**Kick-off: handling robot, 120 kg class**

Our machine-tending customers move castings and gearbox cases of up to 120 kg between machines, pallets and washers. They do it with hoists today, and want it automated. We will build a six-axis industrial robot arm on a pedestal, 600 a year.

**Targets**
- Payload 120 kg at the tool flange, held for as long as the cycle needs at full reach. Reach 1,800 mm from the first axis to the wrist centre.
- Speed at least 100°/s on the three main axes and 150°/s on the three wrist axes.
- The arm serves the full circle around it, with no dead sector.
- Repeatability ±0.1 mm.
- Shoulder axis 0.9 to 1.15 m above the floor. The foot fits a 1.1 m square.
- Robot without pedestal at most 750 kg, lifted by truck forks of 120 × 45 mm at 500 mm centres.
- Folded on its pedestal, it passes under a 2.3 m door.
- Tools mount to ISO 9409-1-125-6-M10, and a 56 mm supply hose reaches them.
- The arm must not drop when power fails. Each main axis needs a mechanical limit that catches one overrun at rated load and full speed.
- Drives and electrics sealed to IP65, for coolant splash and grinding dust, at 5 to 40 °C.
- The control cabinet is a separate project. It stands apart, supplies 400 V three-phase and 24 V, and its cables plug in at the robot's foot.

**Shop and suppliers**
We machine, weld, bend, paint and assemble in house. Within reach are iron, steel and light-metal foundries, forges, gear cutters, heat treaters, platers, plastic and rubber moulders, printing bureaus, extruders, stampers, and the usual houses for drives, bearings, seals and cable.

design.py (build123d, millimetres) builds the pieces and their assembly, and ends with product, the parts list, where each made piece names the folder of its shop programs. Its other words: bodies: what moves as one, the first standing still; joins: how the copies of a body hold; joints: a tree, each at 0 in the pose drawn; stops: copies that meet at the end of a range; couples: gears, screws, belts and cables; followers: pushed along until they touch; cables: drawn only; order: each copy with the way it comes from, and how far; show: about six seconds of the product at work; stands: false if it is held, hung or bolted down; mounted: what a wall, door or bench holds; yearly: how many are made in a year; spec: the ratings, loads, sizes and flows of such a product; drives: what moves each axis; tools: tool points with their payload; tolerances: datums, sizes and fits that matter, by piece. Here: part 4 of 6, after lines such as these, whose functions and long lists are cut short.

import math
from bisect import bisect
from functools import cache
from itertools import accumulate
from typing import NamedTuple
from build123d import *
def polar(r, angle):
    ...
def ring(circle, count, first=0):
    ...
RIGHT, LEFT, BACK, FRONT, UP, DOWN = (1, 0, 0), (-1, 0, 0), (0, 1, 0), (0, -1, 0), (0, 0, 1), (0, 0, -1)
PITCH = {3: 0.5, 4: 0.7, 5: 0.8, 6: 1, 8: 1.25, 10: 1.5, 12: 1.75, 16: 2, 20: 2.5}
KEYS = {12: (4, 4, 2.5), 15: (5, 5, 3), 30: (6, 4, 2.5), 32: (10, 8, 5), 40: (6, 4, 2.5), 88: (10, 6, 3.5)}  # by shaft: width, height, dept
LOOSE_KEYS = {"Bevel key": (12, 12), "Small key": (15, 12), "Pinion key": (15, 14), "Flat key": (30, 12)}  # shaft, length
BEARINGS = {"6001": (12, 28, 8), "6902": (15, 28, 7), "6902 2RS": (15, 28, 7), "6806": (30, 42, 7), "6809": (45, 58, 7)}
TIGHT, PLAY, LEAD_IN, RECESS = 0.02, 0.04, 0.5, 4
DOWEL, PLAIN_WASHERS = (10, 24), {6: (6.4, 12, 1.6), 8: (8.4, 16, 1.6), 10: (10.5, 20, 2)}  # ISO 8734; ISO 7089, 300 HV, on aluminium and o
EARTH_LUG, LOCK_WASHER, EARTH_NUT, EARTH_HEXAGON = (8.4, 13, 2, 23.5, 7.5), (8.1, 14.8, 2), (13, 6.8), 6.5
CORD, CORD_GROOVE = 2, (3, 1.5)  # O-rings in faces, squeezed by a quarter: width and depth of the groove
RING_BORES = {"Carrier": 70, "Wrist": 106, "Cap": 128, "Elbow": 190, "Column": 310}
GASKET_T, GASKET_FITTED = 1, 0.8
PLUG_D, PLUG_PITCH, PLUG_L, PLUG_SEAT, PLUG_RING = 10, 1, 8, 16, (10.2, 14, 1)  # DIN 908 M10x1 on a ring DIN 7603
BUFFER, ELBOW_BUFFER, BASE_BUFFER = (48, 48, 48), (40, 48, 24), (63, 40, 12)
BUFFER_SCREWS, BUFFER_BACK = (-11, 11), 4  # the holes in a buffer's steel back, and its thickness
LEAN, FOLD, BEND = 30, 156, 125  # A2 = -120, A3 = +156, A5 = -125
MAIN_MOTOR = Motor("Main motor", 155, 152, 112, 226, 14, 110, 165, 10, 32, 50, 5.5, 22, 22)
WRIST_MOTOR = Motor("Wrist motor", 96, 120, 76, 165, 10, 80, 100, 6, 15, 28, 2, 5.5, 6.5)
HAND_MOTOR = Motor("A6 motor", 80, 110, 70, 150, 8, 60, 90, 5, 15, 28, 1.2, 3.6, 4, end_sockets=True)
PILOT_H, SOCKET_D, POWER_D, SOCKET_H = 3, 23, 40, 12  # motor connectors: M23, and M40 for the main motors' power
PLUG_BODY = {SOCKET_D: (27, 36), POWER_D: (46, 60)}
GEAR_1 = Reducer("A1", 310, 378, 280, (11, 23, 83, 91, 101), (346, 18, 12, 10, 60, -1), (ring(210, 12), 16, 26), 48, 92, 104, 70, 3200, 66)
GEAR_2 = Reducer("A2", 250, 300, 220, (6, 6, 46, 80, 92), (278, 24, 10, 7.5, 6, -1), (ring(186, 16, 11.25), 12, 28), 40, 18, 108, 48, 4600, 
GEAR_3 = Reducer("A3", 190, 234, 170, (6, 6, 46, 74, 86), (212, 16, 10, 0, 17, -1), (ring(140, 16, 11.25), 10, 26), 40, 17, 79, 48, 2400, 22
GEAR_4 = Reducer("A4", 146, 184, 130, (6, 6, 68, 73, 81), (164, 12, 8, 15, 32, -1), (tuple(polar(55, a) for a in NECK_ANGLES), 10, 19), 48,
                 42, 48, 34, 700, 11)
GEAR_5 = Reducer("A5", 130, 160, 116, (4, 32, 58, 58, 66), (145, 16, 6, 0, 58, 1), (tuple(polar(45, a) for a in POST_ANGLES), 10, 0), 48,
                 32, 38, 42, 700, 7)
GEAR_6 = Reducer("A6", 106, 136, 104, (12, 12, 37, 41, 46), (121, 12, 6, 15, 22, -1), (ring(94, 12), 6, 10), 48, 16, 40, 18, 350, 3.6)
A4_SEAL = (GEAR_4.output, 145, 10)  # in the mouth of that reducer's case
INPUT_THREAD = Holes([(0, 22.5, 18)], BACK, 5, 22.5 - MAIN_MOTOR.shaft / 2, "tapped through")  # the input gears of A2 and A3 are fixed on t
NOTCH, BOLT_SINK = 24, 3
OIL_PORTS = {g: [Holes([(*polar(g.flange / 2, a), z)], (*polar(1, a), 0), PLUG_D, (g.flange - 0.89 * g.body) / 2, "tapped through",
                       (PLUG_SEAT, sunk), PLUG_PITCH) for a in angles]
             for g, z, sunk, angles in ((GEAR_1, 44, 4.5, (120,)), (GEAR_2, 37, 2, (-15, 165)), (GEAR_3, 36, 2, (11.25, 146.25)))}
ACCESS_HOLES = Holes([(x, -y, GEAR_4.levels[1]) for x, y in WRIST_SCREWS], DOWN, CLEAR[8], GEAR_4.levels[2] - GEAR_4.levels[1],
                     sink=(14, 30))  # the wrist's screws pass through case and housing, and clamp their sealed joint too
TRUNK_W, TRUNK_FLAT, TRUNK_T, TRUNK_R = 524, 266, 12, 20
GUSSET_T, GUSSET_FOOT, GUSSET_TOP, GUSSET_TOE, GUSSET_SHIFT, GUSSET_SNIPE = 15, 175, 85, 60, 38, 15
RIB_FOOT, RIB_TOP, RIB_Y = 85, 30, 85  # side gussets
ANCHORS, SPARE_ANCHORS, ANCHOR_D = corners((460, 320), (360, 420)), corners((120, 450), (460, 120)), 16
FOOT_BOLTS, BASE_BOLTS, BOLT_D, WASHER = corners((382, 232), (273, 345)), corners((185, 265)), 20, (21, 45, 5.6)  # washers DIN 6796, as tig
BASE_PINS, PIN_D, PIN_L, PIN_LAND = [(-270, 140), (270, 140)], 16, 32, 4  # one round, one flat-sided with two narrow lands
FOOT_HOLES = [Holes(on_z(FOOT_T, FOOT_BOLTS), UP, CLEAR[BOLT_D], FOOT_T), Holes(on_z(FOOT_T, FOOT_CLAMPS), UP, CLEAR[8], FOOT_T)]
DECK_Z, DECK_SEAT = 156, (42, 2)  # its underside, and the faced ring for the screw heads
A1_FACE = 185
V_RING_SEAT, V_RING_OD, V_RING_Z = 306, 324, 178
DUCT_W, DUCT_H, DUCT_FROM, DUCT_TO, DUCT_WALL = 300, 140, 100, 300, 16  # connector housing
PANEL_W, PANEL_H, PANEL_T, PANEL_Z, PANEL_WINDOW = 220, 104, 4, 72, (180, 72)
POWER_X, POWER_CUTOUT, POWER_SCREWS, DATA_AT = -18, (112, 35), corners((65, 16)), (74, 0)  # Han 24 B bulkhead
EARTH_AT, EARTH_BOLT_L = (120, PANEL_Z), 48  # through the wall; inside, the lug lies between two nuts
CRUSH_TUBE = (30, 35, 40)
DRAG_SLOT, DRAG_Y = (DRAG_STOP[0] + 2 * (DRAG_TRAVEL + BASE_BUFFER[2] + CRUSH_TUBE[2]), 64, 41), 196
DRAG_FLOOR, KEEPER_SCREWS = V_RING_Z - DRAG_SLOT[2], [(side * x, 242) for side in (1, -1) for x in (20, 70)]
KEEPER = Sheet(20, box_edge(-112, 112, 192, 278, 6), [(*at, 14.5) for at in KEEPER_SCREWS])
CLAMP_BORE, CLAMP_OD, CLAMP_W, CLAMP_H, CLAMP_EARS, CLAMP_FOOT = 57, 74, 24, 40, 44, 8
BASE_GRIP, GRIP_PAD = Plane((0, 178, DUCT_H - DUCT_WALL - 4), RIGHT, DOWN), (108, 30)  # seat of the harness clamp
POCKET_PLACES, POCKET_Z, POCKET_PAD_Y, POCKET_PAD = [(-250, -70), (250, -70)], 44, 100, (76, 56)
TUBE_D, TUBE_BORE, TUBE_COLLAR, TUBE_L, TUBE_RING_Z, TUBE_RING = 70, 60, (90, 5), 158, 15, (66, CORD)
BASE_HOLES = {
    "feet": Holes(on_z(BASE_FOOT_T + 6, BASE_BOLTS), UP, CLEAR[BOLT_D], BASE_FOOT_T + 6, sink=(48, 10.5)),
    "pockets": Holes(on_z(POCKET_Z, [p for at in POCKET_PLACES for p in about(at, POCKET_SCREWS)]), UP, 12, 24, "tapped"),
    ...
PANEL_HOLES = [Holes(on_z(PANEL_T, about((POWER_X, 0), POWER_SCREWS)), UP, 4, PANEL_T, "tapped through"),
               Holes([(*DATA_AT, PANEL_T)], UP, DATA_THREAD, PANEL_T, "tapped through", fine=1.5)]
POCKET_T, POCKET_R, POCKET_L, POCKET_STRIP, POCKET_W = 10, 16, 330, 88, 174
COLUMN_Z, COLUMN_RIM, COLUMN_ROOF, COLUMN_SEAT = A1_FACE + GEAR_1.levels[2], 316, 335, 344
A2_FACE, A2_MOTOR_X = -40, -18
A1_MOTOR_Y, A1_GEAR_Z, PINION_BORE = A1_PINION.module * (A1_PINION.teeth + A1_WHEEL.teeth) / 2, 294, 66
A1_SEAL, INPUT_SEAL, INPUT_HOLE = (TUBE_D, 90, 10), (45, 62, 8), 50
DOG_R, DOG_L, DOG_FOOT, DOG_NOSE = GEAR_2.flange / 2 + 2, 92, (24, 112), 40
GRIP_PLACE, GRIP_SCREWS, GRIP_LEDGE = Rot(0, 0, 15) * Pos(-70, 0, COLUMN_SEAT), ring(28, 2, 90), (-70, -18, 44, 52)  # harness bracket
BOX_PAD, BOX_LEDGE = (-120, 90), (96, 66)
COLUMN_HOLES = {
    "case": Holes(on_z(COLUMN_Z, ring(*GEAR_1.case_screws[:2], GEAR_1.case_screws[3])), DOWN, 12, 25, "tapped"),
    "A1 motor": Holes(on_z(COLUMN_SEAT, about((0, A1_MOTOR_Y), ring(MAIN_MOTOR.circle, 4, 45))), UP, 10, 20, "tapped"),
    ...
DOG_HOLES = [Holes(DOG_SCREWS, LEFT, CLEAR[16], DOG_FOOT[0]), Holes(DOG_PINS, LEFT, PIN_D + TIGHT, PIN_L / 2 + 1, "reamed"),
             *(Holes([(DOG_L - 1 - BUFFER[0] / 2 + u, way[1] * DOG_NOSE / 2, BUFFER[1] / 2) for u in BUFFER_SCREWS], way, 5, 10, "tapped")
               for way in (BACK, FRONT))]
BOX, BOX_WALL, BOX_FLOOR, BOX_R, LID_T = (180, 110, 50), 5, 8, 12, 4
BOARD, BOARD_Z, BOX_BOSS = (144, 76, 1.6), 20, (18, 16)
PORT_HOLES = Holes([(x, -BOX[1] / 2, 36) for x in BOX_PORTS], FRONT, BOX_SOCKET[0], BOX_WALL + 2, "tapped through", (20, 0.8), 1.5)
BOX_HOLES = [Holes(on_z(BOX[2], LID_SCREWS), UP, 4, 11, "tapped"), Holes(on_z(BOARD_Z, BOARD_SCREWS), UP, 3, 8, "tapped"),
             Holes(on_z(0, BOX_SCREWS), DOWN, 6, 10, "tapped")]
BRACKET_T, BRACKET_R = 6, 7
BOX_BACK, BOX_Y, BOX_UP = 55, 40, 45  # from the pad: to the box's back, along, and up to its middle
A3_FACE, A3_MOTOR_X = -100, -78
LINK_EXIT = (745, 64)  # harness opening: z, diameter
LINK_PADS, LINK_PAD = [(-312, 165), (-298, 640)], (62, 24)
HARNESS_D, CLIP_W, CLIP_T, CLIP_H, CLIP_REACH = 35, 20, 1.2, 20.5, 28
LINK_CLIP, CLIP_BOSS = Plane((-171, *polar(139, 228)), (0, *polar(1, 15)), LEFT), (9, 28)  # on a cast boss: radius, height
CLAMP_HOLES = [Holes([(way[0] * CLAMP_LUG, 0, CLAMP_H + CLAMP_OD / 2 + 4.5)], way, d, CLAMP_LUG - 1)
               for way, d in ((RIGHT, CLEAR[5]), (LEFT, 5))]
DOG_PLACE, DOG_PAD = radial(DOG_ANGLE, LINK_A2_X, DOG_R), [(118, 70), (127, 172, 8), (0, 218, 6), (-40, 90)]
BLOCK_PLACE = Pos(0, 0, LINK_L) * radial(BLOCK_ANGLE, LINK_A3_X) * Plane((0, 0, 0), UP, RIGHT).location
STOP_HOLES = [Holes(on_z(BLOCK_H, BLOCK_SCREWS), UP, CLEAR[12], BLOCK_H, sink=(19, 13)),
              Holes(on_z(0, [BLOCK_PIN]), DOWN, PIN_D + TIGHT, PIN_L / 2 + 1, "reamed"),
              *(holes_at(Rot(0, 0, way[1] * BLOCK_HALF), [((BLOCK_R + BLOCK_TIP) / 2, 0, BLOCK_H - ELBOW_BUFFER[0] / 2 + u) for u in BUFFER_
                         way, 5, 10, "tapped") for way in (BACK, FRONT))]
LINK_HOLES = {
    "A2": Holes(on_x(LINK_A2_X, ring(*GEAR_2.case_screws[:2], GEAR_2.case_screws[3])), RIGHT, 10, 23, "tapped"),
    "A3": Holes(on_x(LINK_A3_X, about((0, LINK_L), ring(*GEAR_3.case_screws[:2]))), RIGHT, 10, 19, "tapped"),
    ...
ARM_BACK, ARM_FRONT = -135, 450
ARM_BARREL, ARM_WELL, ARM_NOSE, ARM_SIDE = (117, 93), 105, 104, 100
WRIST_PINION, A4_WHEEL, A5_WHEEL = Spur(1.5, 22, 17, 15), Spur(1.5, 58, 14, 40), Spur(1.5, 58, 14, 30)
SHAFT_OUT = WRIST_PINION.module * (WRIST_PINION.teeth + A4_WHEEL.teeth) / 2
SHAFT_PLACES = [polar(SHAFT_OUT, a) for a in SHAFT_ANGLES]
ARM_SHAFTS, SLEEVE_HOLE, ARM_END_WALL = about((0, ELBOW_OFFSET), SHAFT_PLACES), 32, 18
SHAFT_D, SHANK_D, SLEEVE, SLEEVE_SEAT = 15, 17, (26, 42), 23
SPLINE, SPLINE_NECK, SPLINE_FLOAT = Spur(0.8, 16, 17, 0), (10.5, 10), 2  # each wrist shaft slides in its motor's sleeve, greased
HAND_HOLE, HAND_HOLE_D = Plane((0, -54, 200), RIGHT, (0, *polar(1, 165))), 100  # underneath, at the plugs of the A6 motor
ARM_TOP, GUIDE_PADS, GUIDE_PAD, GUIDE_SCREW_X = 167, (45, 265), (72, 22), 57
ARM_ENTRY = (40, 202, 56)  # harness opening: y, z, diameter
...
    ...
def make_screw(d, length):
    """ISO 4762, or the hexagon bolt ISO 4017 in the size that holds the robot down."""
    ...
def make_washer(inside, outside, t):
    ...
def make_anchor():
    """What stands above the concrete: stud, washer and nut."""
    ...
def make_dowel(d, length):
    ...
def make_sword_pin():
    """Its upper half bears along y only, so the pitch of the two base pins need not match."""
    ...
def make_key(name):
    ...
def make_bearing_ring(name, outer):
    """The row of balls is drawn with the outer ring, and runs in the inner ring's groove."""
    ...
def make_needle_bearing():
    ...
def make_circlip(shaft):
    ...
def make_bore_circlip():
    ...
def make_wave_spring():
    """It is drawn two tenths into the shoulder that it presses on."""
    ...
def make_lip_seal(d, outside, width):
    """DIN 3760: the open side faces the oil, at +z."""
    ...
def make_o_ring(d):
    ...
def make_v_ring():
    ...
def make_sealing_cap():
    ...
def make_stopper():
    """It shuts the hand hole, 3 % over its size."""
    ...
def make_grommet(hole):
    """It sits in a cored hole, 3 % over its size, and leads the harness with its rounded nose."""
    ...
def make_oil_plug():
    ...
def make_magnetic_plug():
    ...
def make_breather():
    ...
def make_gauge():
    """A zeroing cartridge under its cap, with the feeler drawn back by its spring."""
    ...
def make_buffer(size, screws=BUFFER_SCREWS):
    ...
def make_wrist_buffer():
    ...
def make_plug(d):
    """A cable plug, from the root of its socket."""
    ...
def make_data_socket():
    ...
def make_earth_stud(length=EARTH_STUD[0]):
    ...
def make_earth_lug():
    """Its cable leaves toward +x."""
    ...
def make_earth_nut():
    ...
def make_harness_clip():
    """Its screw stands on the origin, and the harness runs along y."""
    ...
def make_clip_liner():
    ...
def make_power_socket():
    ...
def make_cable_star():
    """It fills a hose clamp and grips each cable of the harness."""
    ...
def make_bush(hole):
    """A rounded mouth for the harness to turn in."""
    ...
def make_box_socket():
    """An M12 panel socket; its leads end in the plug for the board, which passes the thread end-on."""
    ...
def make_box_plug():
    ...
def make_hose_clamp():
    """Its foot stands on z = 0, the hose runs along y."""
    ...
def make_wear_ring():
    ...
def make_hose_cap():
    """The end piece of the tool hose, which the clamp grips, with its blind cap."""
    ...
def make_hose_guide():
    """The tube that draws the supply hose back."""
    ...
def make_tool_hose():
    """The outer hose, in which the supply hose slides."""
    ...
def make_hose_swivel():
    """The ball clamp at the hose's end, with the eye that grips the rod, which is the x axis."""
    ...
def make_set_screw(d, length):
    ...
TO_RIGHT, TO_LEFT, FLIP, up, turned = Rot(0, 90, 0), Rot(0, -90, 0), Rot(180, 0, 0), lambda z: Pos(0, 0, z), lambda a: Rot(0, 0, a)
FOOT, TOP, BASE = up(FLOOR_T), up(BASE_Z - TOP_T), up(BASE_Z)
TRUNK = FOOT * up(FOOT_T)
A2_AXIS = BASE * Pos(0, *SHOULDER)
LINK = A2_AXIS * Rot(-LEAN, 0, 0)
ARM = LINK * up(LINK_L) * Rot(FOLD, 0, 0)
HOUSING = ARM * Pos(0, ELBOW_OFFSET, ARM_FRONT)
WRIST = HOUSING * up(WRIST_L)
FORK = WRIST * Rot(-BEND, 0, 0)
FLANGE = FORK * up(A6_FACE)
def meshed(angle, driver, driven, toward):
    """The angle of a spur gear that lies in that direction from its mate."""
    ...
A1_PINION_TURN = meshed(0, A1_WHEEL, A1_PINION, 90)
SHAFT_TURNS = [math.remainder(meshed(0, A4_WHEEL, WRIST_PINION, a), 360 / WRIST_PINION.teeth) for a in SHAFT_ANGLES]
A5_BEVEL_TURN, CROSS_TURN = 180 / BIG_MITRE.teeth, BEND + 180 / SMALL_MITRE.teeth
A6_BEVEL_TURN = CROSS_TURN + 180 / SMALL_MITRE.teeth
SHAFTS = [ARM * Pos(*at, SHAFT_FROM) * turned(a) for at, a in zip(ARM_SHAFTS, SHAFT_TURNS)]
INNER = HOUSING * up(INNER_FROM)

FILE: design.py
SLEEVES = [place * up(-SLEEVE_SEAT - SPLINE_FLOAT) for place in (*SHAFTS, INNER)]
CROSS = [FORK * up(z) * TO_RIGHT * turned(CROSS_TURN) for z in (0, CROSS_Z)]
AXLE_PLACE = FORK * Pos(POCKET_FLOOR, 0, TRANSFER_STEP) * TO_RIGHT * turned(meshed(CROSS_TURN, TRANSFER, IDLER, 180)) * FLIP

MOTORS = {  # kind, place of its flange, turn of the housing, turn of the rotor, the body that carries it
    "A1": (MAIN_MOTOR, BASE * Pos(0, A1_MOTOR_Y, COLUMN_SEAT) * FLIP, -90, -A1_PINION_TURN, "column"),
    "A2": (MAIN_MOTOR, A2_AXIS * Pos(A2_MOTOR_X, 0, 0) * TO_LEFT, 90, 0, "column"),
    "A3": (MAIN_MOTOR, ARM * Pos(A3_MOTOR_X, 0, 0) * TO_LEFT, 180, 0, "forearm"),
    "A4": (WRIST_MOTOR, ARM * Pos(*ARM_SHAFTS[0], ARM_BACK), 180, SHAFT_TURNS[0], "forearm"),
    "A5": (WRIST_MOTOR, ARM * Pos(*ARM_SHAFTS[1], ARM_BACK), 180, SHAFT_TURNS[1], "forearm"),
    "A6": (HAND_MOTOR, HOUSING * up(-HOUSING_BOSS), 0, 0, "forearm")}
REDUCERS = {  # place of the carrier, turn of the case, turn of the input, the bodies of carrier, case and input
    GEAR_1: (BASE * up(A1_FACE), 0, 0, "ground", "column", "A1 input"),
    GEAR_2: (A2_AXIS * Pos(A2_FACE, 0, 0) * TO_LEFT, LEAN, 0, "column", "link arm", "A2 rotor"),
    GEAR_3: (ARM * Pos(A3_FACE, 0, 0) * TO_LEFT, FOLD, 0, "forearm", "link arm", "A3 rotor"),
    GEAR_4: (WRIST * up(A4_FACE) * FLIP, 0, 0, "wrist", "forearm", "A4 input"),
    GEAR_5: (WRIST * across().offset(A5_FACE).location, -BEND, A5_BEVEL_TURN, "wrist", "fork", "A5 input"),
    GEAR_6: (FLANGE * FLIP, 0, -A6_BEVEL_TURN, "flange", "fork", "A6 input")}
CARRIER = {g: row[0] for g, row in REDUCERS.items()}
CASE = {g: row[0] * turned(row[1]) for g, row in REDUCERS.items()}
INPUT = {g: row[0] * turned(row[2]) for g, row in REDUCERS.items()}
SOCKETS = {axis: [(d, place * turned(a) * socket) for d, socket in sockets(m)] for axis, (m, place, a, *_) in MOTORS.items()}
PLUGS, POWER_PLUGS = ([(MOTORS[axis][4], place) for axis, pair in SOCKETS.items() for d, place in pair if d == size] for size in PLUG_BODY)

PANEL_PLACE = BASE * Plane((0, DUCT_TO, PANEL_Z), LEFT, BACK).location
POWER_PLACE = PANEL_PLACE * Pos(POWER_X, 0, PANEL_T)
BOX_BRACKET_PLACE = BASE * Pos(*BOX_PAD, COLUMN_SEAT) * turned(180)
BOX_PLACE = BOX_BRACKET_PLACE * Plane((BOX_BACK, -BOX_Y, BOX_UP), BACK, RIGHT).location
LID_PLACE = BOX_PLACE * up(BOX[2] + GASKET_FITTED)
DOME_PLACE = CASE[GEAR_5] * up(GEAR_5.levels[2])
COVER_PLACE = FORK * Plane((FORK_LEFT - GASKET_FITTED, 0, 0), FRONT, LEFT).location
HOLDER_PLACE = FORK * up(HOLDER_Z)
ROD_PLACE = HOLDER_PLACE * Pos(ROD_FROM, 0, HOLDER_T / 2) * TO_RIGHT
SWIVEL_PLACE = HOLDER_PLACE * Pos(SWIVEL_AT[0], 0, HOLDER_T / 2)
GROMMETS = [LINK * Pos(LINK_GROMMET_X, 0, LINK_EXIT[0]) * TO_LEFT, ARM * Pos(ARM_GROMMET_X, *ARM_ENTRY[:2]) * TO_LEFT]
GUIDE_PLACE = ARM * Pos(0, ARM_TOP + GUIDE_PLATE_T, 0)
middle = lambda points: [sum(v) / len(points) for v in zip(*points)]
ELBOW_PLACE = ARM * Plane((-ARM_SIDE, *middle(ELBOW_SCREWS)), UP, LEFT).location
TRAY_PLACE = ARM * Plane((ARM_SIDE, *middle(TRAY_SCREWS)), BACK, RIGHT).location
OUTRIGGER_PLACE = ARM * Plane((ARM_SIDE, *OUTRIGGER_AT), (0, *polar(1, 180 - DROOP)), RIGHT).location
CLAMPS = [*(LINK * Plane((x, 0, z), BACK, LEFT).location for x, z in LINK_PADS),
          *(ELBOW_PLACE * Plane((ELBOW_TAB, ELBOW_CLAMP_Y, z), BACK, RIGHT).location for z in ELBOW_CLAMPS), OUTRIGGER_PLACE * OUTRIGGER_SEAT,
          BASE * BASE_GRIP.location, BASE * GRIP_PLACE * Plane((TAB, 0, GRIP_UP), BACK, RIGHT).location]
SLANT_OUT = (TRUNK_W + TRUNK_FLAT) / math.sqrt(8)
GUSSETS = [TRUNK * turned(a) * Pos(SLANT_OUT, shift + GUSSET_T / 2, 0) * Rot(90, 0, 0)
           for a, shift in zip((45, 135, 225, 315), (-GUSSET_SHIFT, GUSSET_SHIFT) * 2)]
SIDE_GUSSETS = [TRUNK * turned(a) * Pos(TRUNK_W / 2, y + GUSSET_T / 2, 0) * Rot(90, 0, 0) for a in (0, 180) for y in (-RIB_Y, RIB_Y)]


def mouths(frame, holes, above=0):
    """The places of what sits in these holes: on the counterbore's floor, or on a part so thick that lies over them."""
    return [frame * Plane(at, z_dir=holes.way).location * up(above - holes.sink[1]) for at in holes.at]


def buffer_seats(frame, sets):
    return [frame * Plane(middle(holes.at), Vector(holes.at[1]) - Vector(holes.at[0]), holes.way).location for holes in sets]


def beside(lane, *points):
    """The points of a bundle's middle line, moved over into one cable's lane."""
    out, side, last = [], Vector(RIGHT), Vector(UP)
    for at, way in points:
        way = Vector(way).normalized()
        side = (side - (last + way) * (side.dot(way) / (1 + last.dot(way)))).normalized()
        out.append((tuple(Vector(at) + side * lane[0] + way.cross(side) * lane[1]), tuple(last := way)))
    return out


def case_seats(g):
    circle, count, _, first, seat, _ = g.case_screws
    return [CASE[g] * Pos(*at, seat) * FLIP for at in ring(circle, count, first)]


def motor_seats(axis):
    m, place, *_ = MOTORS[axis]
    return [place * Pos(*at, -m.flange) * FLIP for at in ring(m.circle, 4, 45)]


def clamp_seats(clamps):
    return [place * Pos(*at, CLAMP_FOOT) for place in clamps for at in ring(2 * CLAMP_EARS, 2)]


BUFFERS, ELBOW_BUFFERS = buffer_seats(LINK * DOG_PLACE, DOG_HOLES[2:]), buffer_seats(LINK * BLOCK_PLACE, STOP_HOLES[2:])
CRUSH_TUBES = [BASE * Plane((-way[0] * DRAG_SLOT[0] / 2, DRAG_Y, DRAG_FLOOR + DRAG_SLOT[2] / 2), BACK, way).location for way in (RIGHT, LEFT)]
GAUGES = [mouths(frame, port)[0] for frame, port in ((BASE, BASE_HOLES["gauge"]), (BASE, COLUMN_HOLES["gauge"]), (ARM, ARM_HOLES["gauge"]),
                                                     (CASE[GEAR_4] * A4_HOLDER_PLACE, A4_HOLDER_HOLES[1]),
                                                     (FORK * GAUGE_HOLDER_PLACE, GAUGE_HOLDER_HOLES[1]))]
EARTH_PLACES = [*mouths(BASE, BASE_HOLES["earth"]), *mouths(BASE, COLUMN_HOLES["earth"]), *mouths(LINK, LINK_HOLES["earth"]),
                ARM * Pos(A3_MOTOR_X, *ARM_EARTH) * TO_RIGHT]
INSIDE_THE_BASE = EARTH_PLACES[0] * up(-EARTH_BOLT_L / 2) * FLIP
TERMINALS = [  # body, the face that the lugs lie on, and the ways in which they point; the first takes the cabinet's lead
    ("ground", EARTH_PLACES[0] * up(EARTH_HEXAGON), []), ("ground", INSIDE_THE_BASE * up(EARTH_NUT[1]), [LEFT]),
    ("column", EARTH_PLACES[1] * up(EARTH_HEXAGON), [LEFT, polar(1, 255)]),
    ("link arm", EARTH_PLACES[2] * up(EARTH_HEXAGON), [(0, *polar(1, a - LEAN)) for a in (-25, 25)]),
    ("forearm", EARTH_PLACES[3] * up(EARTH_HEXAGON), [(0, *polar(1, 35 + FOLD - LEAN))])]
EARTH_PARTS = {"Earth lug": [], "Earth washer": [], "Earth lock washer": [], "Earth nut": [("ground", INSIDE_THE_BASE)]}
for body, seat, ways in TERMINALS:
    for way in ways:
        EARTH_PARTS["Earth lug"].append((body, Plane(seat.position, way, Plane(seat).z_dir).location))
        seat = seat * up(EARTH_LUG[2])
    for name, t in (("Earth washer", PLAIN_WASHERS[8][2]), ("Earth lock washer", LOCK_WASHER[2]), ("Earth nut", 0)):
        EARTH_PARTS[name].append((body, seat))
        seat = seat * up(t)
CLIP_BRACKET_PLACE = ARM * Plane((-ARM_SIDE, *middle(CLIP_SCREWS)), DOWN, LEFT).location
HARNESS_CLIPS = [LINK * LINK_CLIP.location, CLIP_BRACKET_PLACE * Plane(CLIP_HOLES[0].at[0], BACK, RIGHT).location]
# Between its clamps on the column and in the base, 1.1 m of harness lies free, and takes A1 at about 170 degrees a metre
A1_LOOP = [((0, 0, 145), UP), ((51, 41, 57), (-1, -0.1, 0.5)), ((131, -38, 32), BACK), ((-4, -142, 32), (1, 0, -0.1)),
           ((-124, -30, 43), (-0.1, -1, -0.15)), ((-49, 75, 65), (-1, -0.75, -0.45)),
           ((0, BASE_GRIP.origin.Y - CLAMP_W / 2, BASE_GRIP.origin.Z - CLAMP_H), FRONT)]
STARS = [BASE * Plane(A1_LOOP[-1][0], Vector(beside((1, 0), *A1_LOOP)[-1][0]) - Vector(A1_LOOP[-1][0]), FRONT).location * up(-CLAMP_W / 2),
         BASE * up(COLUMN_SEAT + GRIP_UP)]
SCREWS = {  # size, length, body, places; cap screws are of grade 12.9, and all small threads are set with locking compound
    "Foot bolt": (BOLT_D, 50, "ground", mouths(FOOT, FOOT_HOLES[0], WASHER[2])),
    "Base bolt": (BOLT_D, 45, "ground", mouths(BASE, BASE_HOLES["feet"], WASHER[2])),

    "Pocket screw": (12, 30, "ground", mouths(BASE, BASE_HOLES["pockets"], POCKET_T)),
    "Panel screw": (5, 12, "ground", mouths(BASE, BASE_HOLES["panel"], PANEL_T)),
    "Socket screw": (4, 8, "ground", mouths(PANEL_PLACE, PANEL_HOLES[0], 4)),
    "A1 carrier screw": (16, 50, "ground", mouths(BASE, BASE_HOLES["carrier"])),
    "A1 case screw": (12, 45, "column", case_seats(GEAR_1)),
    "A1 motor screw": (10, 30, "column", motor_seats("A1")),
    "A2 carrier screw": (12, 35, "column", mouths(BASE, COLUMN_HOLES["carrier"])),
    "A2 case screw": (10, 60, "link arm", case_seats(GEAR_2)),
    "A2 motor screw": (10, 30, "column", motor_seats("A2")),
    "Keeper screw": (12, 45, "ground", mouths(BASE, BASE_HOLES["keeper"], KEEPER.t)),
    "Stop screw": (12, 50, "link arm", mouths(LINK * BLOCK_PLACE, STOP_HOLES[0])),
    "Dog screw": (16, 50, "link arm", mouths(LINK, LINK_HOLES["dog screws"], DOG_FOOT[0])),
    "Buffer screw": (5, 12, "link arm", [place * Pos(u, 0, BUFFER_BACK) for place in BUFFERS + ELBOW_BUFFERS for u in BUFFER_SCREWS]),
    "Gauge screw": (8, 20, "fork", mouths(FORK, FORK_HOLES["gauge"], GAUGE_HOLDER_T)),
    "Link clip screw": (8, 16, "link arm", [HARNESS_CLIPS[0] * up(2 * CLIP_T)]),
    "Arm clip screw": (8, 10, "forearm", [HARNESS_CLIPS[1] * up(2 * CLIP_T)]),
    "Clip bracket screw": (8, 16, "forearm", mouths(ARM, ARM_HOLES["clip"], BRACKET_T)),
    "A4 gauge screw": (5, 12, "forearm", mouths(CASE[GEAR_4] * A4_HOLDER_PLACE, A4_HOLDER_HOLES[0])),
    "Bridge screw": (6, 25, "forearm", mouths(HOUSING, HOUSING_HOLES["bridge"], BRIDGE_T)),
    "Base clamp screw": (6, 16, "ground", clamp_seats(CLAMPS[5:6])),
    "Base grip screw": (5, 20, "ground", mouths(CLAMPS[5], CLAMP_HOLES[0])),
    "Harness bracket screw": (8, 16, "column", mouths(BASE, COLUMN_HOLES["grip"], BRACKET_T)),
    "Column clamp screw": (6, 14, "column", clamp_seats(CLAMPS[6:])),
    "Column grip screw": (5, 20, "column", mouths(CLAMPS[6], CLAMP_HOLES[0])),
    "Box bracket screw": (8, 16, "column", mouths(BASE, COLUMN_HOLES["box"], BRACKET_T)),
    "Box screw": (6, 14, "column", mouths(BOX_PLACE, BOX_HOLES[2], BRACKET_T)),
    "Board screw": (3, 8, "column", mouths(BOX_PLACE, BOX_HOLES[1], BOARD[2])),
    "Lid screw": (4, 12, "column", mouths(BOX_PLACE, BOX_HOLES[0], GASKET_FITTED + LID_T)),
    "A3 carrier screw": (10, 35, "forearm", mouths(ARM, ARM_HOLES["carrier"], PLAIN_WASHERS[10][2])),
    "A3 case screw": (10, 45, "link arm", case_seats(GEAR_3)),
    "A3 motor screw": (10, 30, "forearm", motor_seats("A3")),
    "Wrist motor screw": (6, 20, "forearm", motor_seats("A4") + motor_seats("A5")),
    "A6 motor screw": (5, 16, "forearm", motor_seats("A6")),
    "Wrist screw": (8, 120, "forearm", mouths(CASE[GEAR_4], ACCESS_HOLES)),
    "A4 case screw": (8, 50, "forearm", case_seats(GEAR_4)),
    "A4 carrier screw": (10, 30, "wrist", mouths(WRIST, WRIST_HOLES["A4"])),
    "A5 carrier screw": (10, 70, "wrist", mouths(WRIST, WRIST_HOLES["A5"], GEAR_5.levels[3] - BOLT_SINK)),
    "A5 case screw": (6, 45, "fork", mouths(DOME_PLACE, DOME_HOLES[0], PLAIN_WASHERS[6][2])),
    "Cover screw": (4, 10, "fork", mouths(COVER_PLACE, COVER_HOLES[0])),
    "A6 case screw": (6, 25, "fork", case_seats(GEAR_6)),
    "Flange screw": (6, 16, "flange", mouths(FLANGE, FLANGE_HOLES[0])),
    "Holder screw": (6, 25, "flange", mouths(HOLDER_PLACE, HOLDER_HOLES[1])),
    "Rod screw": (6, 25, "flange", mouths(ROD_PLACE, ROD_HOLES)),
    "Guide screw": (6, 25, "forearm", mouths(ARM, ARM_HOLES["guide"], GUIDE_PLATE_T + GUIDE_FOOT)),
    "Left bracket screw": (8, 16, "forearm", mouths(ARM, ARM_HOLES["left"], BRACKET_T)),
    "Right bracket screw": (8, 16, "forearm", mouths(ARM, ARM_HOLES["right"], BRACKET_T)),
    "Link clamp screw": (6, 16, "link arm", clamp_seats(CLAMPS[:2])),
    "Elbow clamp screw": (6, 14, "forearm", clamp_seats(CLAMPS[2:4])),
    "Outrigger clamp screw": (6, 14, "forearm", clamp_seats(CLAMPS[4:5])),
    "Link hose screw": (5, 20, "link arm", [mouths(place, CLAMP_HOLES[0])[0] for place in CLAMPS[:2]]),
    "Arm hose screw": (5, 20, "forearm", [mouths(place, CLAMP_HOLES[0])[0] for place in CLAMPS[2:5]])}
CONNECTING = ["Connecting shaft-1", "A5 connecting shaft-1"]
BALL_BEARINGS = {  # place, the inner ring's body and shaft, the outer ring's body and seat
    "6902": [*((HOUSING * Pos(*at, LOCATING[k][2]), f"A{4 + k} rotor", CONNECTING[k], "forearm", "Wrist housing-1")
               for k, at in enumerate(SHAFT_PLACES)),
             *((place * end, body, f"Cross shaft-{k + 1}", "fork", f"Cartridge-{k + 1}")
               for k, (place, body) in enumerate(zip(CROSS, ("lower cross shaft", "upper cross shaft")))
               for end in (up(-CARTRIDGE_FROM) * FLIP, up(-CARTRIDGE_TO)))],
    "6902 2RS": [(HOUSING * up(LOCATING[2][2]), "A6 rotor", "Inner shaft-1", "forearm", "Wrist housing-1")],  # it lies outside the oil
    "6806": [(HOUSING * up(HOUSING_FLOOR) * FLIP, "middle shaft", "Middle shaft-1", "forearm", "Wrist housing-1"),
             (WRIST * up(NECK_BEARING_Z), "middle shaft", "Middle shaft-1", "wrist", "Wrist body-1")],
    "6809": [(WRIST * Pos(NOSE[0][1] + FORK_SEAL[2], 0, 0) * TO_RIGHT, "fork", "Cartridge-1", "wrist", "Wrist body-1")],
    "6001": [(AXLE_PLACE * up(AXLE[3]), "fork", "Idler axle-1", "idler", "Idler gear-1")]}
KEY_PLACES = {"Pinion key": [place * up(shaft.key[1]) for place, shaft in zip(SHAFTS, (A4_SHAFT, A5_SHAFT))],
              "Small key": [place * up(CROSS_KEY) for place in CROSS], "Bevel key": [INNER * up(INNER_SHAFT.key[1])],
              "Flat key": [HOUSING * up(z) for z in MIDDLE_KEYS]}
CLIP_PLACES = [(body, place * up(z)) for body, place, heights in (
    ("A4 rotor", SHAFTS[0], [z for _, z in A4_SHAFT.clips]), ("A5 rotor", SHAFTS[1], [z for _, z in A5_SHAFT.clips]),
    ("A6 rotor", INNER, INNER_CLIPS),
    ("lower cross shaft", CROSS[0], [-CROSS_CLIP - 1]), ("upper cross shaft", CROSS[1], [-CROSS_CLIP - 1])) for z in heights]
END_CLIPS = [("A6 rotor", INNER * up(BEVEL_CLIPS[0])), ("A6 input", INPUT[GEAR_6] * up(BEVEL_CLIPS[1])), ("fork", AXLE_PLACE * up(AXLE_CLIP))]
SUPPORT_RINGS = [SHAFTS[1] * up(SHAFT_CLIP + 1), *(place * up(-CARTRIDGE_TO) * FLIP for place in CROSS)]
NEEDLES = [HOUSING * up(MIDDLE_L - NEEDLE_L), HOUSING * Pos(*SHAFT_PLACES[0], HOUSING_LEDGE - NEEDLE_L), HOUSING * BRIDGE_PLACE * Pos(SHAFT_OUT, 0)]
NECK_SEALS, CROSS_SEALS = ([place, place * FLIP] for place in (WRIST * up(NECK_SEAL_Z), CROSS[0] * up(-(CARTRIDGE_FROM + CARTRIDGE_TO) / 2)))
OIL_PLUGS = [*((REDUCERS[g][4], mouths(CASE[g], port)[0]) for g, ports in OIL_PORTS.items() for port in ports),
             ("forearm", mouths(HOUSING, HOUSING_HOLES["oil"])[0]),
             ("fork", mouths(DOME_PLACE, DOME_HOLES[1])[0]), ("fork", mouths(COVER_PLACE, COVER_HOLES[1])[0]),
             ("column", mouths(BASE, COLUMN_HOLES["filler"])[0]),
             ("forearm", mouths(HOUSING, HOUSING_HOLES["drain"])[0]), ("wrist", mouths(WRIST, WRIST_HOLES["oil"])[0])]
MAGNETIC_PLUGS = [("column", mouths(BASE, COLUMN_HOLES["level"])[0]), ("fork", mouths(FORK, FORK_HOLES["oil"])[0])]
SHAFT_SCREWS = [mouths(INPUT[g], INPUT_THREAD, INPUT_THREAD.d - INPUT_THREAD.depth)[0] for g in (GEAR_2, GEAR_3)]
RING_PLACES = {size: [frame * Plane(at, z_dir=way).location * up(-CORD_GROOVE[1] / 2)
                      for frame, rings in zip((BASE, LINK, ARM, WRIST, FORK, DOME_PLACE, FLANGE), FACE_RINGS.values())
                      for name, at, way in rings if name == size] for size in RING_BORES}
DOWEL_PLACES = [seat for frame, holes in ((BASE, COLUMN_HOLES), (ARM, ARM_HOLES), (WRIST, WRIST_HOLES))
                for seat in mouths(frame, holes["dowels"], -DOWEL[1] / 2)]
STOP_DOWELS = [seat for holes in ("dog dowels", "block dowel") for seat in mouths(LINK, LINK_HOLES[holes], -PIN_L / 2)]
WEAR_RINGS = [ARM * Plane(at, Vector(way).cross(Vector(RIGHT)), way).location for at, way in TOOL_HOSE_RUN]


def motor(kind, part):
    shape, places = motor_parts(kind)[part]
    return [place * turned(rotor if part == "rotor" else housing) * at * shape
            for m, place, housing, rotor, _ in MOTORS.values() if m is kind for at in places]


def reducer(g, part):
    shape, places = reducer_parts(g)[part]
    return [{"case": CASE, "input": INPUT}.get(part, CARRIER)[g] * at * shape for at in places]


def screws(name):
    size, length, _, places = SCREWS[name]
    return placed(make_screw(size, length), places)


def bearing_rings(name, outer):
    return placed(make_bearing_ring(name, outer), [row[0] for row in BALL_BEARINGS[name]])


def o_rings(size):
    return placed(make_o_ring(RING_BORES[size]), RING_PLACES[size])


def keys(name):
    shaft, _ = LOOSE_KEYS[name]
    return placed(make_key(name), [place * Pos(shaft / 2 - KEYS[shaft][2], 0, 0) for place in KEY_PLACES[name]])


def placed(shape, places):
    return [place * shape for place in places]


if __name__ == "__main__":
    assembly = Compound(children=[
        make_floor_plate(),  # Floor plate-1
        *placed(make_anchor(), [Pos(*at) for at in ANCHORS]),  # Floor anchor
        FOOT * make_foot_plate(),  # Foot plate-1
        *placed(make_trunk_half(), [TRUNK * turned(a) * Pos(0, -TRUNK_W / 2, 0) * Rot(-90, 0, 0) for a in (0, 180)]),  # Trunk half
        *placed(make_gusset(), GUSSETS),  # Gusset
        *placed(make_side_gusset(), SIDE_GUSSETS),  # Side gusset
        TOP * make_top_plate(),  # Top plate-1
        *placed(make_washer(*WASHER), mouths(FOOT, FOOT_HOLES[0]) + mouths(BASE, BASE_HOLES["feet"])),  # Washer
        *placed(make_washer(*PLAIN_WASHERS[10]), mouths(ARM, ARM_HOLES["carrier"])),  # Carrier washer
        *placed(make_washer(*PLAIN_WASHERS[6]), mouths(DOME_PLACE, DOME_HOLES[0])),  # Dome washer
        *placed(make_dowel(*DOWEL), DOWEL_PLACES),  # Carrier dowel
        BASE * Pos(*BASE_PINS[0], -PIN_L / 2) * make_dowel(PIN_D, PIN_L),  # Base pin-1
        BASE * Pos(*BASE_PINS[1], -PIN_L / 2) * make_sword_pin(),  # Sword pin-1
        BASE * make_base(),  # Base-1
        *placed(make_fork_pocket(), [BASE * Pos(*at, POCKET_Z) * turned(90) for at in POCKET_PLACES]),  # Fork pocket
        PANEL_PLACE * make_connector_panel(),  # Connector panel-1
        POWER_PLACE * make_power_socket(),  # Motor cable socket-1
        PANEL_PLACE * Pos(*DATA_AT, PANEL_T) * make_data_socket(),  # Data socket-1
        EARTH_PLACES[0] * make_earth_stud(EARTH_BOLT_L),  # Earth bolt-1
        *placed(make_earth_stud(), EARTH_PLACES[1:]),  # Earth stud
        *placed(make_earth_lug(), [place for _, place in EARTH_PARTS["Earth lug"]]),  # Earth lug
        *placed(make_washer(*PLAIN_WASHERS[8]), [place for _, place in EARTH_PARTS["Earth washer"]]),  # Earth washer
        *placed(make_washer(*LOCK_WASHER), [place for _, place in EARTH_PARTS["Earth lock washer"]]),  # Earth lock washer
        *placed(make_earth_nut(), [place for _, place in EARTH_PARTS["Earth nut"]]),  # Earth nut
        BASE * up(V_RING_Z) * make_v_ring(),  # V-ring-1
        BASE * up(A1_FACE - TUBE_COLLAR[1]) * make_cable_tube(),  # Cable tube-1
        BASE * up(A1_FACE - TUBE_COLLAR[1] + TUBE_RING_Z) * make_o_ring(TUBE_RING[0]),  # Tube O-ring-1
        *o_rings("Carrier"),  # Carrier O-ring
        *o_rings("Wrist"),  # Wrist O-ring
        *o_rings("Cap"),  # Cap O-ring
        *o_rings("Elbow"),  # Elbow O-ring
        *o_rings("Column"),  # Column O-ring
        *placed(make_cable_star(), STARS),  # Cable star
        BASE * up(DECK_Z) * FLIP * make_bush(TUBE_D),  # Deck bush-1
        BASE * up(A1_FACE - TUBE_COLLAR[1] + TUBE_L) * make_bush(TUBE_BORE),  # Tube bush-1
        BASE * GRIP_PLACE * make_harness_bracket(),  # Harness bracket-1
        BASE * make_column(),  # Column-1
        BASE * up(COLUMN_ROOF) * FLIP * make_lip_seal(*A1_SEAL),  # A1 seal-1
        BASE * up(A1_GEAR_Z) * make_a1_wheel(),  # A1 wheel-1
        BASE * Pos(0, A1_MOTOR_Y, A1_GEAR_Z - 2) * turned(A1_PINION_TURN) * make_a1_pinion(),  # A1 pinion-1
        *placed(make_lip_seal(*INPUT_SEAL), [CARRIER[g] * up(-INPUT_SEAL[2]) for g in (GEAR_2, GEAR_3)]),  # Input seal
        BASE * Pos(0, DRAG_Y, DRAG_FLOOR) * make_drag_stop(),  # Drag stop-1
        BASE * up(V_RING_Z) * make_keeper(),  # Keeper-1
        LINK * DOG_PLACE * make_stop_dog(),  # Stop dog-1
        LINK * BLOCK_PLACE * make_stop_block(),  # Stop block-1
        *placed(make_dowel(PIN_D, PIN_L), STOP_DOWELS),  # Stop dowel
        *placed(make_buffer(BUFFER), BUFFERS),  # Buffer
        *placed(make_buffer(ELBOW_BUFFER), ELBOW_BUFFERS),  # Elbow buffer
        *placed(make_buffer(BASE_BUFFER, ()), [place * up(CRUSH_TUBE[2]) for place in CRUSH_TUBES]),  # Base buffer
        *placed(make_crush_tube(), CRUSH_TUBES),  # Crush tube
        *placed(make_wrist_buffer(), [WRIST * plane.location for plane in NECK_PADS]),  # Wrist buffer
        BOX_BRACKET_PLACE * make_box_bracket(),  # Box bracket-1
        BOX_PLACE * make_resolver_box(),  # Resolver box-1
        BOX_PLACE * up(BOARD_Z) * make_resolver_board(),  # Resolver board-1
        BOX_PLACE * up(BOX[2]) * make_lid_gasket(),  # Lid gasket-1
        LID_PLACE * make_box_lid(),  # Box lid-1
        *placed(make_box_socket(), mouths(BOX_PLACE, PORT_HOLES)),  # Box socket
        *placed(make_box_plug(), mouths(BOX_PLACE, PORT_HOLES)),  # Box plug
        LINK * make_link_arm(),  # Link arm-1
        ARM * make_forearm(),  # Forearm-1
        GROMMETS[0] * make_grommet(LINK_EXIT[1]),  # Link grommet-1
        GROMMETS[1] * make_grommet(ARM_ENTRY[2]),  # Forearm grommet-1
        CLIP_BRACKET_PLACE * make_clip_bracket(),  # Clip bracket-1
        *placed(make_harness_clip(), HARNESS_CLIPS),  # Harness clip
        *placed(make_clip_liner(), HARNESS_CLIPS),  # Clip liner
        *placed(make_shaft_guard(), [ARM * Pos(*at, ARM_BACK + RECESS) for at in ARM_SHAFTS]),  # Shaft guard
        ARM * across().offset(WELL_GUARD_X).location * make_well_guard(),  # Well guard-1
        HOUSING * make_wrist_housing(),  # Wrist housing-1
        HOUSING * BRIDGE_PLACE * make_pinion_bridge(),  # Pinion bridge-1
        *placed(make_dowel(*BRIDGE_DOWEL), mouths(HOUSING, HOUSING_HOLES["dowels"], -BRIDGE_DOWEL[1] / 2)),  # Bridge dowel
        SHAFTS[0] * make_connecting_shaft(),  # Connecting shaft-1
        SHAFTS[1] * make_a5_connecting_shaft(),  # A5 connecting shaft-1
        *placed(make_coupling_sleeve(), SLEEVES),  # Coupling sleeve
        *placed(make_set_screw(INPUT_THREAD.d, INPUT_THREAD.d), SHAFT_SCREWS),  # Shaft screw
        ARM * HAND_HOLE.location * make_stopper(),  # Stopper-1
        SHAFTS[0] * up(ON_SHAFT + A4_PINION_Z) * make_a4_pinion(),  # A4 pinion-1
        *placed(make_washer(*SUPPORT_RING), SUPPORT_RINGS),  # Support ring
        SHAFTS[1] * up(ON_SHAFT + A5_PINION_Z) * make_wrist_pinion(),  # Wrist pinion-1

        HOUSING * up(A4_PINION_Z + 1 + A4_WHEEL.width) * FLIP * make_a4_wheel(),  # A4 wheel-1
        HOUSING * up(A5_PINION_Z + 2) * make_a5_wheel(),  # A5 wheel-1
        HOUSING * make_middle_shaft(),  # Middle shaft-1
        INNER * make_inner_shaft(),  # Inner shaft-1
        *placed(make_needle_bearing(), NEEDLES),  # Needle bearing
        WRIST * up(SPACER_Z) * make_bevel_spacer(),  # Bevel spacer-1
        *placed(make_middle_spacer(), [HOUSING * up(z) for z in MIDDLE_SPACERS]),  # Middle spacer
        HOUSING * up(LOCATING[2][2]) * FLIP * make_inner_spacer(),  # Inner spacer-1
        WRIST * up(SPACER_Z) * make_wave_spring(),  # Wave spring-1
        *placed(make_washer(*BEVEL_SHIM), [INNER * up(INNER_SHOULDER), INNER * up(BEVEL_CLIPS[0]) * FLIP]),  # Bevel shim
        *placed(make_lip_seal(*NECK_SEAL), NECK_SEALS),  # Neck seal
        *placed(make_lip_seal(*CROSS_SEAL), CROSS_SEALS),  # Cross seal
        HOUSING * up(MIDDLE_L - NEEDLE_L - INNER_SEAL[2]) * make_lip_seal(*INNER_SEAL),  # Inner seal-1
        *placed(make_lip_seal(*SHAFT_SEAL), [HOUSING * Pos(*at, SHAFT_SEAL_Z) for at in SHAFT_PLACES]),  # Shaft seal
        HOUSING * up(HOUSING_SEAL_Z) * make_lip_seal(*TUBE_SEAL),  # Middle seal-1
        WRIST * make_wrist_body(),  # Wrist body-1
        WRIST * make_nose_guard(),  # Nose guard-1
        *placed(make_large_bevel(), [WRIST, INPUT[GEAR_5] * up(-A5_FACE) * FLIP]),  # Large bevel
        *placed(make_small_bevel(), [WRIST, INPUT[GEAR_6] * up(A6_FACE - CROSS_Z)]),  # Small bevel
        WRIST * Pos(NOSE[0][1], 0, 0) * TO_RIGHT * make_lip_seal(*FORK_SEAL),  # Fork seal-1
        FORK * make_swing_fork(),  # Swing fork-1
        *placed(make_cartridge(), [place * FLIP for place in CROSS]),  # Cartridge
        *placed(make_cross_shaft(), CROSS),  # Cross shaft
        *placed(make_transfer_gear(), [place * up(-CROSS_CLIP) for place in CROSS]),  # Transfer gear
        AXLE_PLACE * make_idler_axle(),  # Idler axle-1
        AXLE_PLACE * up(AXLE[3] - 1) * make_idler_gear(),  # Idler gear-1
        COVER_PLACE * up(-GASKET_FITTED) * make_cover_gasket(),  # Cover gasket-1
        COVER_PLACE * make_side_cover(),  # Side cover-1
        DOME_PLACE * make_dome(),  # Dome-1
        FLANGE * make_tool_flange(),  # Tool flange-1
        FLANGE * up(2) * make_sealing_cap(),  # Sealing cap-1
        *placed(make_circlip(SHAFT_D), [place for _, place in CLIP_PLACES]),  # Small circlip
        *placed(make_bore_circlip(), [HOUSING * Pos(*at, back) for at, _, back, _ in LOCATING]),  # Bore circlip
        *placed(make_circlip(MIDDLE_D), [HOUSING * up(z) for z in MIDDLE_CLIPS]),  # Large circlip
        *placed(make_circlip(SMALL_MITRE.shaft), [place for _, place in END_CLIPS]),  # End circlip
        *keys("Pinion key"),  # Pinion key
        *keys("Small key"),  # Small key
        *keys("Bevel key"),  # Bevel key
        *keys("Flat key"),  # Flat key
        *placed(make_oil_plug(), [place * up(PLUG_RING[2]) for _, place in OIL_PLUGS]),  # Oil plug
        *placed(make_magnetic_plug(), [place * up(PLUG_RING[2]) for _, place in MAGNETIC_PLUGS]),  # Magnetic plug
        *placed(make_washer(*PLUG_RING), [place for _, place in OIL_PLUGS + MAGNETIC_PLUGS]),  # Plug ring
        mouths(LINK, LINK_HOLES["breather"])[0] * make_breather(),  # Breather-1
        *placed(make_gauge(), GAUGES[:4]),  # Axis gauge
        FORK * GAUGE_HOLDER_PLACE * make_gauge_holder(),  # Gauge holder-1
        CASE[GEAR_4] * A4_HOLDER_PLACE * make_a4_gauge_holder(),  # A4 gauge holder-1
        GAUGES[4] * make_gauge(),  # Wrist gauge-1
        *placed(make_plug(SOCKET_D), [place for _, place in PLUGS]),  # Motor plug
        *placed(make_plug(POWER_D), [place for _, place in POWER_PLUGS]),  # Power plug
        HOLDER_PLACE * make_holder_ring(),  # Holder ring-1
        ROD_PLACE * make_holder_rod(),  # Holder rod-1
        SWIVEL_PLACE * make_hose_swivel(),  # Hose swivel-1
        SWIVEL_PLACE * Pos(0, ROD_D / 2 + 10, 0) * Rot(-90, 0, 0) * make_set_screw(8, 10),  # Set screw-1
        ARM * Pos(0, ARM_TOP, 0) * Rot(-90, 0, 0) * make_guide_plate(),  # Guide plate-1
        GUIDE_PLACE * make_hose_guide(),  # Hose guide-1
        ARM * make_tool_hose(),  # Tool hose-1
        ELBOW_PLACE * make_elbow_bracket(),  # Elbow bracket-1
        TRAY_PLACE * make_valve_tray(),  # Valve tray-1
        OUTRIGGER_PLACE * make_outrigger(),  # Outrigger-1
        *placed(make_hose_clamp(), CLAMPS),  # Hose clamp
        CLAMPS[4] * up(CLAMP_H) * Rot(90, 0, 0) * make_hose_cap(),  # Hose cap-1
        *placed(make_wear_ring(), WEAR_RINGS),  # Wear ring
        *bearing_rings("6902", False),  # Bearing 6902 inner
        *bearing_rings("6902", True),  # Bearing 6902 outer
        *bearing_rings("6902 2RS", False),  # Bearing 6902 2RS inner
        *bearing_rings("6902 2RS", True),  # Bearing 6902 2RS outer
        *bearing_rings("6806", False),  # Bearing 6806 inner
        *bearing_rings("6806", True),  # Bearing 6806 outer
        *bearing_rings("6809", False),  # Bearing 6809 inner
        *bearing_rings("6809", True),  # Bearing 6809 outer
        *bearing_rings("6001", False),  # Bearing 6001 inner
        *bearing_rings("6001", True),  # Bearing 6001 outer
        *motor(MAIN_MOTOR, "housing"),  # Main motor housing
        *motor(MAIN_MOTOR, "stator"),  # Main motor stator
        *motor(MAIN_MOTOR, "rotor"),  # Main motor rotor
        *motor(MAIN_MOTOR, "bearing"),  # Main motor bearing
        *motor(MAIN_MOTOR, "brake"),  # Main motor brake
        *motor(MAIN_MOTOR, "resolver"),  # Main motor resolver
        *motor(WRIST_MOTOR, "housing"),  # Wrist motor housing
        *motor(WRIST_MOTOR, "stator"),  # Wrist motor stator
        *motor(WRIST_MOTOR, "rotor"),  # Wrist motor rotor
        *motor(WRIST_MOTOR, "bearing"),  # Wrist motor bearing
        *motor(WRIST_MOTOR, "brake"),  # Wrist motor brake
        *motor(WRIST_MOTOR, "resolver"),  # Wrist motor resolver
        *motor(HAND_MOTOR, "housing"),  # A6 motor housing
        *motor(HAND_MOTOR, "stator"),  # A6 motor stator
        *motor(HAND_MOTOR, "rotor"),  # A6 motor rotor
        *motor(HAND_MOTOR, "bearing"),  # A6 motor bearing
        *motor(HAND_MOTOR, "brake"),  # A6 motor brake
        *motor(HAND_MOTOR, "resolver"),  # A6 motor resolver
        *reducer(GEAR_1, "case"),  # A1 reducer case
        *reducer(GEAR_1, "carrier"),  # A1 reducer carrier
        *reducer(GEAR_1, "input"),  # A1 reducer input
        *reducer(GEAR_1, "disc"),  # A1 reducer disc
        *reducer(GEAR_1, "crank"),  # A1 reducer crank
        *reducer(GEAR_1, "bearing"),  # A1 reducer bearing
        *reducer(GEAR_2, "case"),  # A2 reducer case
        *reducer(GEAR_2, "carrier"),  # A2 reducer carrier
        *reducer(GEAR_2, "input"),  # A2 reducer input
        *reducer(GEAR_2, "disc"),  # A2 reducer disc
        *reducer(GEAR_2, "crank"),  # A2 reducer crank
        *reducer(GEAR_2, "bearing"),  # A2 reducer bearing
        *reducer(GEAR_3, "case"),  # A3 reducer case
        *reducer(GEAR_3, "carrier"),  # A3 reducer carrier
        *reducer(GEAR_3, "input"),  # A3 reducer input
        *reducer(GEAR_3, "disc"),  # A3 reducer disc
        *reducer(GEAR_3, "crank"),  # A3 reducer crank
        *reducer(GEAR_3, "bearing"),  # A3 reducer bearing
        *reducer(GEAR_4, "case"),  # A4 reducer case
        *reducer(GEAR_4, "carrier"),  # A4 reducer carrier
        *reducer(GEAR_4, "input"),  # A4 reducer input
        *reducer(GEAR_4, "disc"),  # A4 reducer disc
        *reducer(GEAR_4, "crank"),  # A4 reducer crank
        *reducer(GEAR_4, "bearing"),  # A4 reducer bearing
        CASE[GEAR_4] * up(GEAR_4.levels[0]) * make_lip_seal(*A4_SEAL),  # A4 reducer seal-1
        *reducer(GEAR_5, "case"),  # A5 reducer case
        *reducer(GEAR_5, "carrier"),  # A5 reducer carrier
        *reducer(GEAR_5, "input"),  # A5 reducer input
        *reducer(GEAR_5, "disc"),  # A5 reducer disc
        *reducer(GEAR_5, "crank"),  # A5 reducer crank
        *reducer(GEAR_5, "bearing"),  # A5 reducer bearing
        *reducer(GEAR_6, "case"),  # A6 reducer case
        *reducer(GEAR_6, "carrier"),  # A6 reducer carrier
        *reducer(GEAR_6, "input"),  # A6 reducer input
        *reducer(GEAR_6, "disc"),  # A6 reducer disc
        *reducer(GEAR_6, "crank"),  # A6 reducer crank
        *reducer(GEAR_6, "bearing"),  # A6 reducer bearing
        *screws("Foot bolt"),  # Foot bolt
        *screws("Base bolt"),  # Base bolt
        *screws("Pocket screw"),  # Pocket screw
        *screws("Panel screw"),  # Panel screw
        *screws("Socket screw"),  # Socket screw
        *screws("A1 carrier screw"),  # A1 carrier screw
        *screws("A1 case screw"),  # A1 case screw
        *screws("A1 motor screw"),  # A1 motor screw
        *screws("A2 carrier screw"),  # A2 carrier screw
        *screws("A2 case screw"),  # A2 case screw
        *screws("A2 motor screw"),  # A2 motor screw
        *screws("Stop screw"),  # Stop screw
        *screws("Dog screw"),  # Dog screw
        *screws("Box bracket screw"),  # Box bracket screw
        *screws("Box screw"),  # Box screw
        *screws("Board screw"),  # Board screw
        *screws("Lid screw"),  # Lid screw
        *screws("A3 carrier screw"),  # A3 carrier screw
        *screws("A3 case screw"),  # A3 case screw
        *screws("A3 motor screw"),  # A3 motor screw
        *screws("Wrist motor screw"),  # Wrist motor screw
        *screws("A6 motor screw"),  # A6 motor screw
        *screws("Wrist screw"),  # Wrist screw
        *screws("A4 case screw"),  # A4 case screw
        *screws("A4 carrier screw"),  # A4 carrier screw
        *screws("A5 carrier screw"),  # A5 carrier screw
        *screws("A5 case screw"),  # A5 case screw
        *screws("Cover screw"),  # Cover screw
        *screws("A6 case screw"),  # A6 case screw
        *screws("Flange screw"),  # Flange screw
        *screws("Holder screw"),  # Holder screw
        *screws("Guide screw"),  # Guide screw
        *screws("Left bracket screw"),  # Left bracket screw
        *screws("Right bracket screw"),  # Right bracket screw
        *screws("Link clamp screw"),  # Link clamp screw
        *screws("Elbow clamp screw"),  # Elbow clamp screw
        *screws("Outrigger clamp screw"),  # Outrigger clamp screw
        *screws("Link hose screw"),  # Link hose screw
        *screws("Arm hose screw"),  # Arm hose screw
        *screws("Rod screw"),  # Rod screw
        *screws("Keeper screw"),  # Keeper screw
        *screws("Buffer screw"),  # Buffer screw
        *screws("Gauge screw"),  # Gauge screw
        *screws("Link clip screw"),  # Link clip screw
        *screws("Arm clip screw"),  # Arm clip screw
        *screws("Clip bracket screw"),  # Clip bracket screw
        *screws("A4 gauge screw"),  # A4 gauge screw
        *screws("Bridge screw"),  # Bridge screw
        *screws("Base clamp screw"),  # Base clamp screw
        *screws("Base grip screw"),  # Base grip screw
        *screws("Harness bracket screw"),  # Harness bracket screw
        *screws("Column clamp screw"),  # Column clamp screw
        *screws("Column grip screw"),  # Column grip screw
    ])

# ---- The product: pieces, bodies and joins

def each(name, *numbers):
    return [f"{name}-{k}" for k in numbers]


def every(name, count):
    return each(name, *range(1, count + 1))


def spot(frame, at=(0, 0, 0)):
    return [round(v, 4) for v in (frame * Pos(*at)).position]


def heading(frame, way=UP):
    return [round(v, 7) for v in ((frame * Pos(*way)).position - frame.position).normalized()]


def threads(*sets):
    return [{"male": False, "d": h.d, "pitch": h.fine or PITCH[h.d], "from": list(Vector(at) - Vector(h.way) * h.sink[1]),
             "to": list(Vector(at) - Vector(h.way) * h.depth)}
            for h in sets for at in h.at]


def stud(d, length, pitch=0):
    return [{"male": True, "d": d, "pitch": pitch or PITCH[d], "from": [0, 0, 0], "to": [0, 0, -length]}]


def bought(name, material, finish, grams, **more):
    return {"bought": name, "material": material, "finish": finish, "grams": grams, **more}


ORANGE, BLACK, GREY, BRIGHT, ZINC = "#f7640f paint", "#15161b paint", "#aab4b4 paint", "bright steel", "zinc steel"
MILD, IRON, CAST_AL, WROUGHT_AL, GEAR_STEEL, TOUGH = "mild steel S235", "ductile iron", "aluminium A356", "aluminium 6061-T6", "case-hardening steel 16MnCr5", "alloy steel 42CrMo4"
RUBBER = "rubber NBR"
DRESS_PACK = "dress pack, size 56: guide tube with return, and its corrugated hose"
TERMINAL_THREAD = [{"male": True, "d": 8, "pitch": PITCH[8], "from": [0, 0, EARTH_HEXAGON], "to": [0, 0, EARTH_STUD[1]]}]
HARNESS_CLIP = f"P-clip {HARNESS_D} mm, band {CLIP_W} wide, rubber-lined steel, M8, DIN 3016"
# Forearm and dome come from the foundry solution-treated and aged to T6
MADE = {
    (MILD, ORANGE): ["Floor plate", "Gauge holder"], (TOUGH, ORANGE): ["Stop dog", "Stop block"], (TOUGH, ZINC): ["Holder rod"],
    (MILD, BLACK): ["Foot plate", "Trunk half", "Gusset", "Side gusset", "Top plate", "Connector panel", "Box bracket", "Elbow bracket",
                    "Outrigger", "Keeper", "Harness bracket", "A4 gauge holder", "Clip bracket"],
    (MILD, ZINC): ["Fork pocket", "Crush tube"], (MILD, GREY): ["Guide plate", "Valve tray"],
    (IRON, BLACK): ["Base", "Wrist housing"], (IRON, ORANGE): ["Column", "Link arm", "Wrist body", "Swing fork"],
    (RUBBER, "black rubber"): ["Nose guard", "Well guard", "Cover gasket", "Lid gasket"],
    (CAST_AL, ORANGE): ["Forearm", "Dome"], (CAST_AL, BLACK): ["Resolver box"],
    (WROUGHT_AL, ORANGE): ["Side cover"], (WROUGHT_AL, BLACK): ["Box lid"], (WROUGHT_AL, "aluminium"): ["Holder ring", "Shaft guard"],
    (GEAR_STEEL, BRIGHT): ["A1 wheel", "A1 pinion", "Wrist pinion", "A4 wheel", "A5 wheel", "Large bevel", "Small bevel", "Cross shaft",
                           "Transfer gear", "Idler gear", "Inner shaft", "A4 pinion"],
    (TOUGH, BRIGHT): ["Cable tube", "Connecting shaft", "Coupling sleeve", "Middle shaft", "Cartridge", "Idler axle", "Bevel spacer",
                      "A5 connecting shaft", "Pinion bridge", "Middle spacer", "Inner spacer"],
    (TOUGH, "blackened steel"): ["Tool flange", "Drag stop"], ("FR4", "green plastic"): ["Resolver board"]}
pieces = {name: {"folder": name.lower().replace(" ", "_"), "material": material, "finish": finish}
          for (material, finish), names in MADE.items() for name in names}
pieces |= {name: {"bought": f"{'ISO4017' if d == BOLT_D else 'ISO4762'} M{d}x{length}"} for name, (d, length, *_) in SCREWS.items()}
for name in ("A1 case screw", "A2 case screw", "A5 case screw", "Stop screw", "Dog screw", "Cover screw", "Gauge screw"):
    pieces[name]["finish"] = ORANGE
for name in ("Foot bolt", "Base bolt", "Left bracket screw", "Elbow clamp screw", "Outrigger clamp screw", "Arm hose screw", "Holder screw"):
    pieces[name]["finish"] = ZINC
pieces |= {f"{name} O-ring": {"bought": f"ORING {d}x{CORD}"} for name, d in (*RING_BORES.items(), ("Tube", TUBE_RING[0]))}
pieces |= {name: bought("rotary shaft seal {} x {} x {}, type {}, fkm".format(*size, "AS" if size is A1_SEAL else "A"), "rubber FKM",
                        "black rubber", round((size[1] ** 2 - size[0] ** 2) * size[2] / 700, 1))
           for name, size in (("A1 seal", A1_SEAL), ("Input seal", INPUT_SEAL), ("Shaft seal", SHAFT_SEAL), ("Middle seal", TUBE_SEAL),
                              ("Inner seal", INNER_SEAL), ("Fork seal", FORK_SEAL), ("Neck seal", NECK_SEAL), ("Cross seal", CROSS_SEAL))}
pieces |= {f"Bearing {name} {side}": bought(f"ball bearing {name} C3, {d} x {outside} x {width}" + ", sealed, greased for life" * ("2RS" in name),
                                            "bearing steel", BRIGHT, round((outside ** 2 - d ** 2) * width / share))
           for name, (d, outside, width) in BEARINGS.items() for side, share in (("inner", 800), ("outer", 330))}
pieces |= {
    "Floor anchor": bought("bonded anchor M16 with nut and washer", "steel", ZINC, 120),
    "Washer": bought(f"conical lock washer DIN 6796 for M{BOLT_D}", "spring steel", ZINC, 49),
    "Base pin": {"bought": f"ISO2338 {PIN_D}x{PIN_L}"},
    "Sword pin": bought(f"flat-sided dowel pin {PIN_D} m6 x {PIN_L}, hardened and ground", "steel", BRIGHT, 42),
    "Carrier dowel": bought("hardened dowel pin {} m6 x {}, steel, ISO 8734".format(*DOWEL), "steel", BRIGHT, 15),
    "Carrier washer": {"bought": "ISO7089 M10"},
    "Dome washer": {"bought": "ISO7089 M6", "finish": ORANGE},
    "Sealing cap": bought(f"sealing end cap {FLANGE_HOLE} x {FLANGE_CAP_T}, steel-cored", RUBBER, "black rubber", 12),
    "Link grommet": bought(f"slit harness grommet for a {LINK_EXIT[1]} mm hole", RUBBER, "black rubber", 45),
    "Forearm grommet": bought(f"slit harness grommet for a {ARM_ENTRY[2]} mm hole", RUBBER, "black rubber", 35),
    "Plug ring": bought("flat sealing ring DIN 7603 10 x 14 x 1, copper, for M10", "copper", "copper", 0.7),
    "Stopper": bought(f"blanking stopper for a {HAND_HOLE_D} mm hole", "TPE", "black plastic", 65),
    "Shaft screw": {"bought": "ISO4026 M5x5"},
    "V-ring": bought("V-ring dust seal 300", RUBBER, "black rubber", 130),
    "Needle bearing": bought("needle bearing HK1512", "bearing steel", BRIGHT, 11),
    "Small circlip": bought("shaft circlip DIN 471 15 x 1", "spring steel", "blackened steel", 1, flexible=True),
    "Large circlip": bought("shaft circlip DIN 471 30 x 1.5", "spring steel", "blackened steel", 3, flexible=True),
    "Small key": bought("parallel key DIN 6885 A 5 x 5 x 12", "steel C45", BRIGHT, 2),
    "Pinion key": bought("parallel key DIN 6885 A 5 x 5 x 14", "steel C45", BRIGHT, 2.5),
    "Bevel key": bought("parallel key DIN 6885 A 4 x 4 x 12", "steel C45", BRIGHT, 1.4),
    "End circlip": bought("shaft circlip DIN 471 12 x 1", "spring steel", "blackened steel", 0.5, flexible=True),
    "Wave spring": bought("wave spring washer for bearing 6004, {} x {} x {}, 75 N".format(*WAVE_SPRING), "spring steel", BRIGHT, 1.6, flexible=True),
    "Bridge dowel": bought("hardened dowel pin {} m6 x {}, steel, ISO 8734".format(*BRIDGE_DOWEL), "steel", BRIGHT, 4.4),
    "Bevel shim": bought("shim ring 12 x 18 x 0.5, steel, DIN 988", "steel", BRIGHT, 0.5),
    "Support ring": bought("support ring 15 x 21 x 1.5, steel, DIN 988 S", "steel", BRIGHT, 2),
    "Bore circlip": bought("bore circlip DIN 472 28 x 1.2", "spring steel", "blackened steel", 2, flexible=True),
    "Flat key": bought("parallel key DIN 6885-3 A 6 x 4 x 12", "steel C45", BRIGHT, 2),
    "Set screw": {"bought": "ISO4026 M8x10"},
    "Oil plug": bought("screw plug DIN908 M10x1, steel, hexagon socket 5", MILD, ORANGE, 7, threads=stud(PLUG_D, PLUG_L, PLUG_PITCH)),
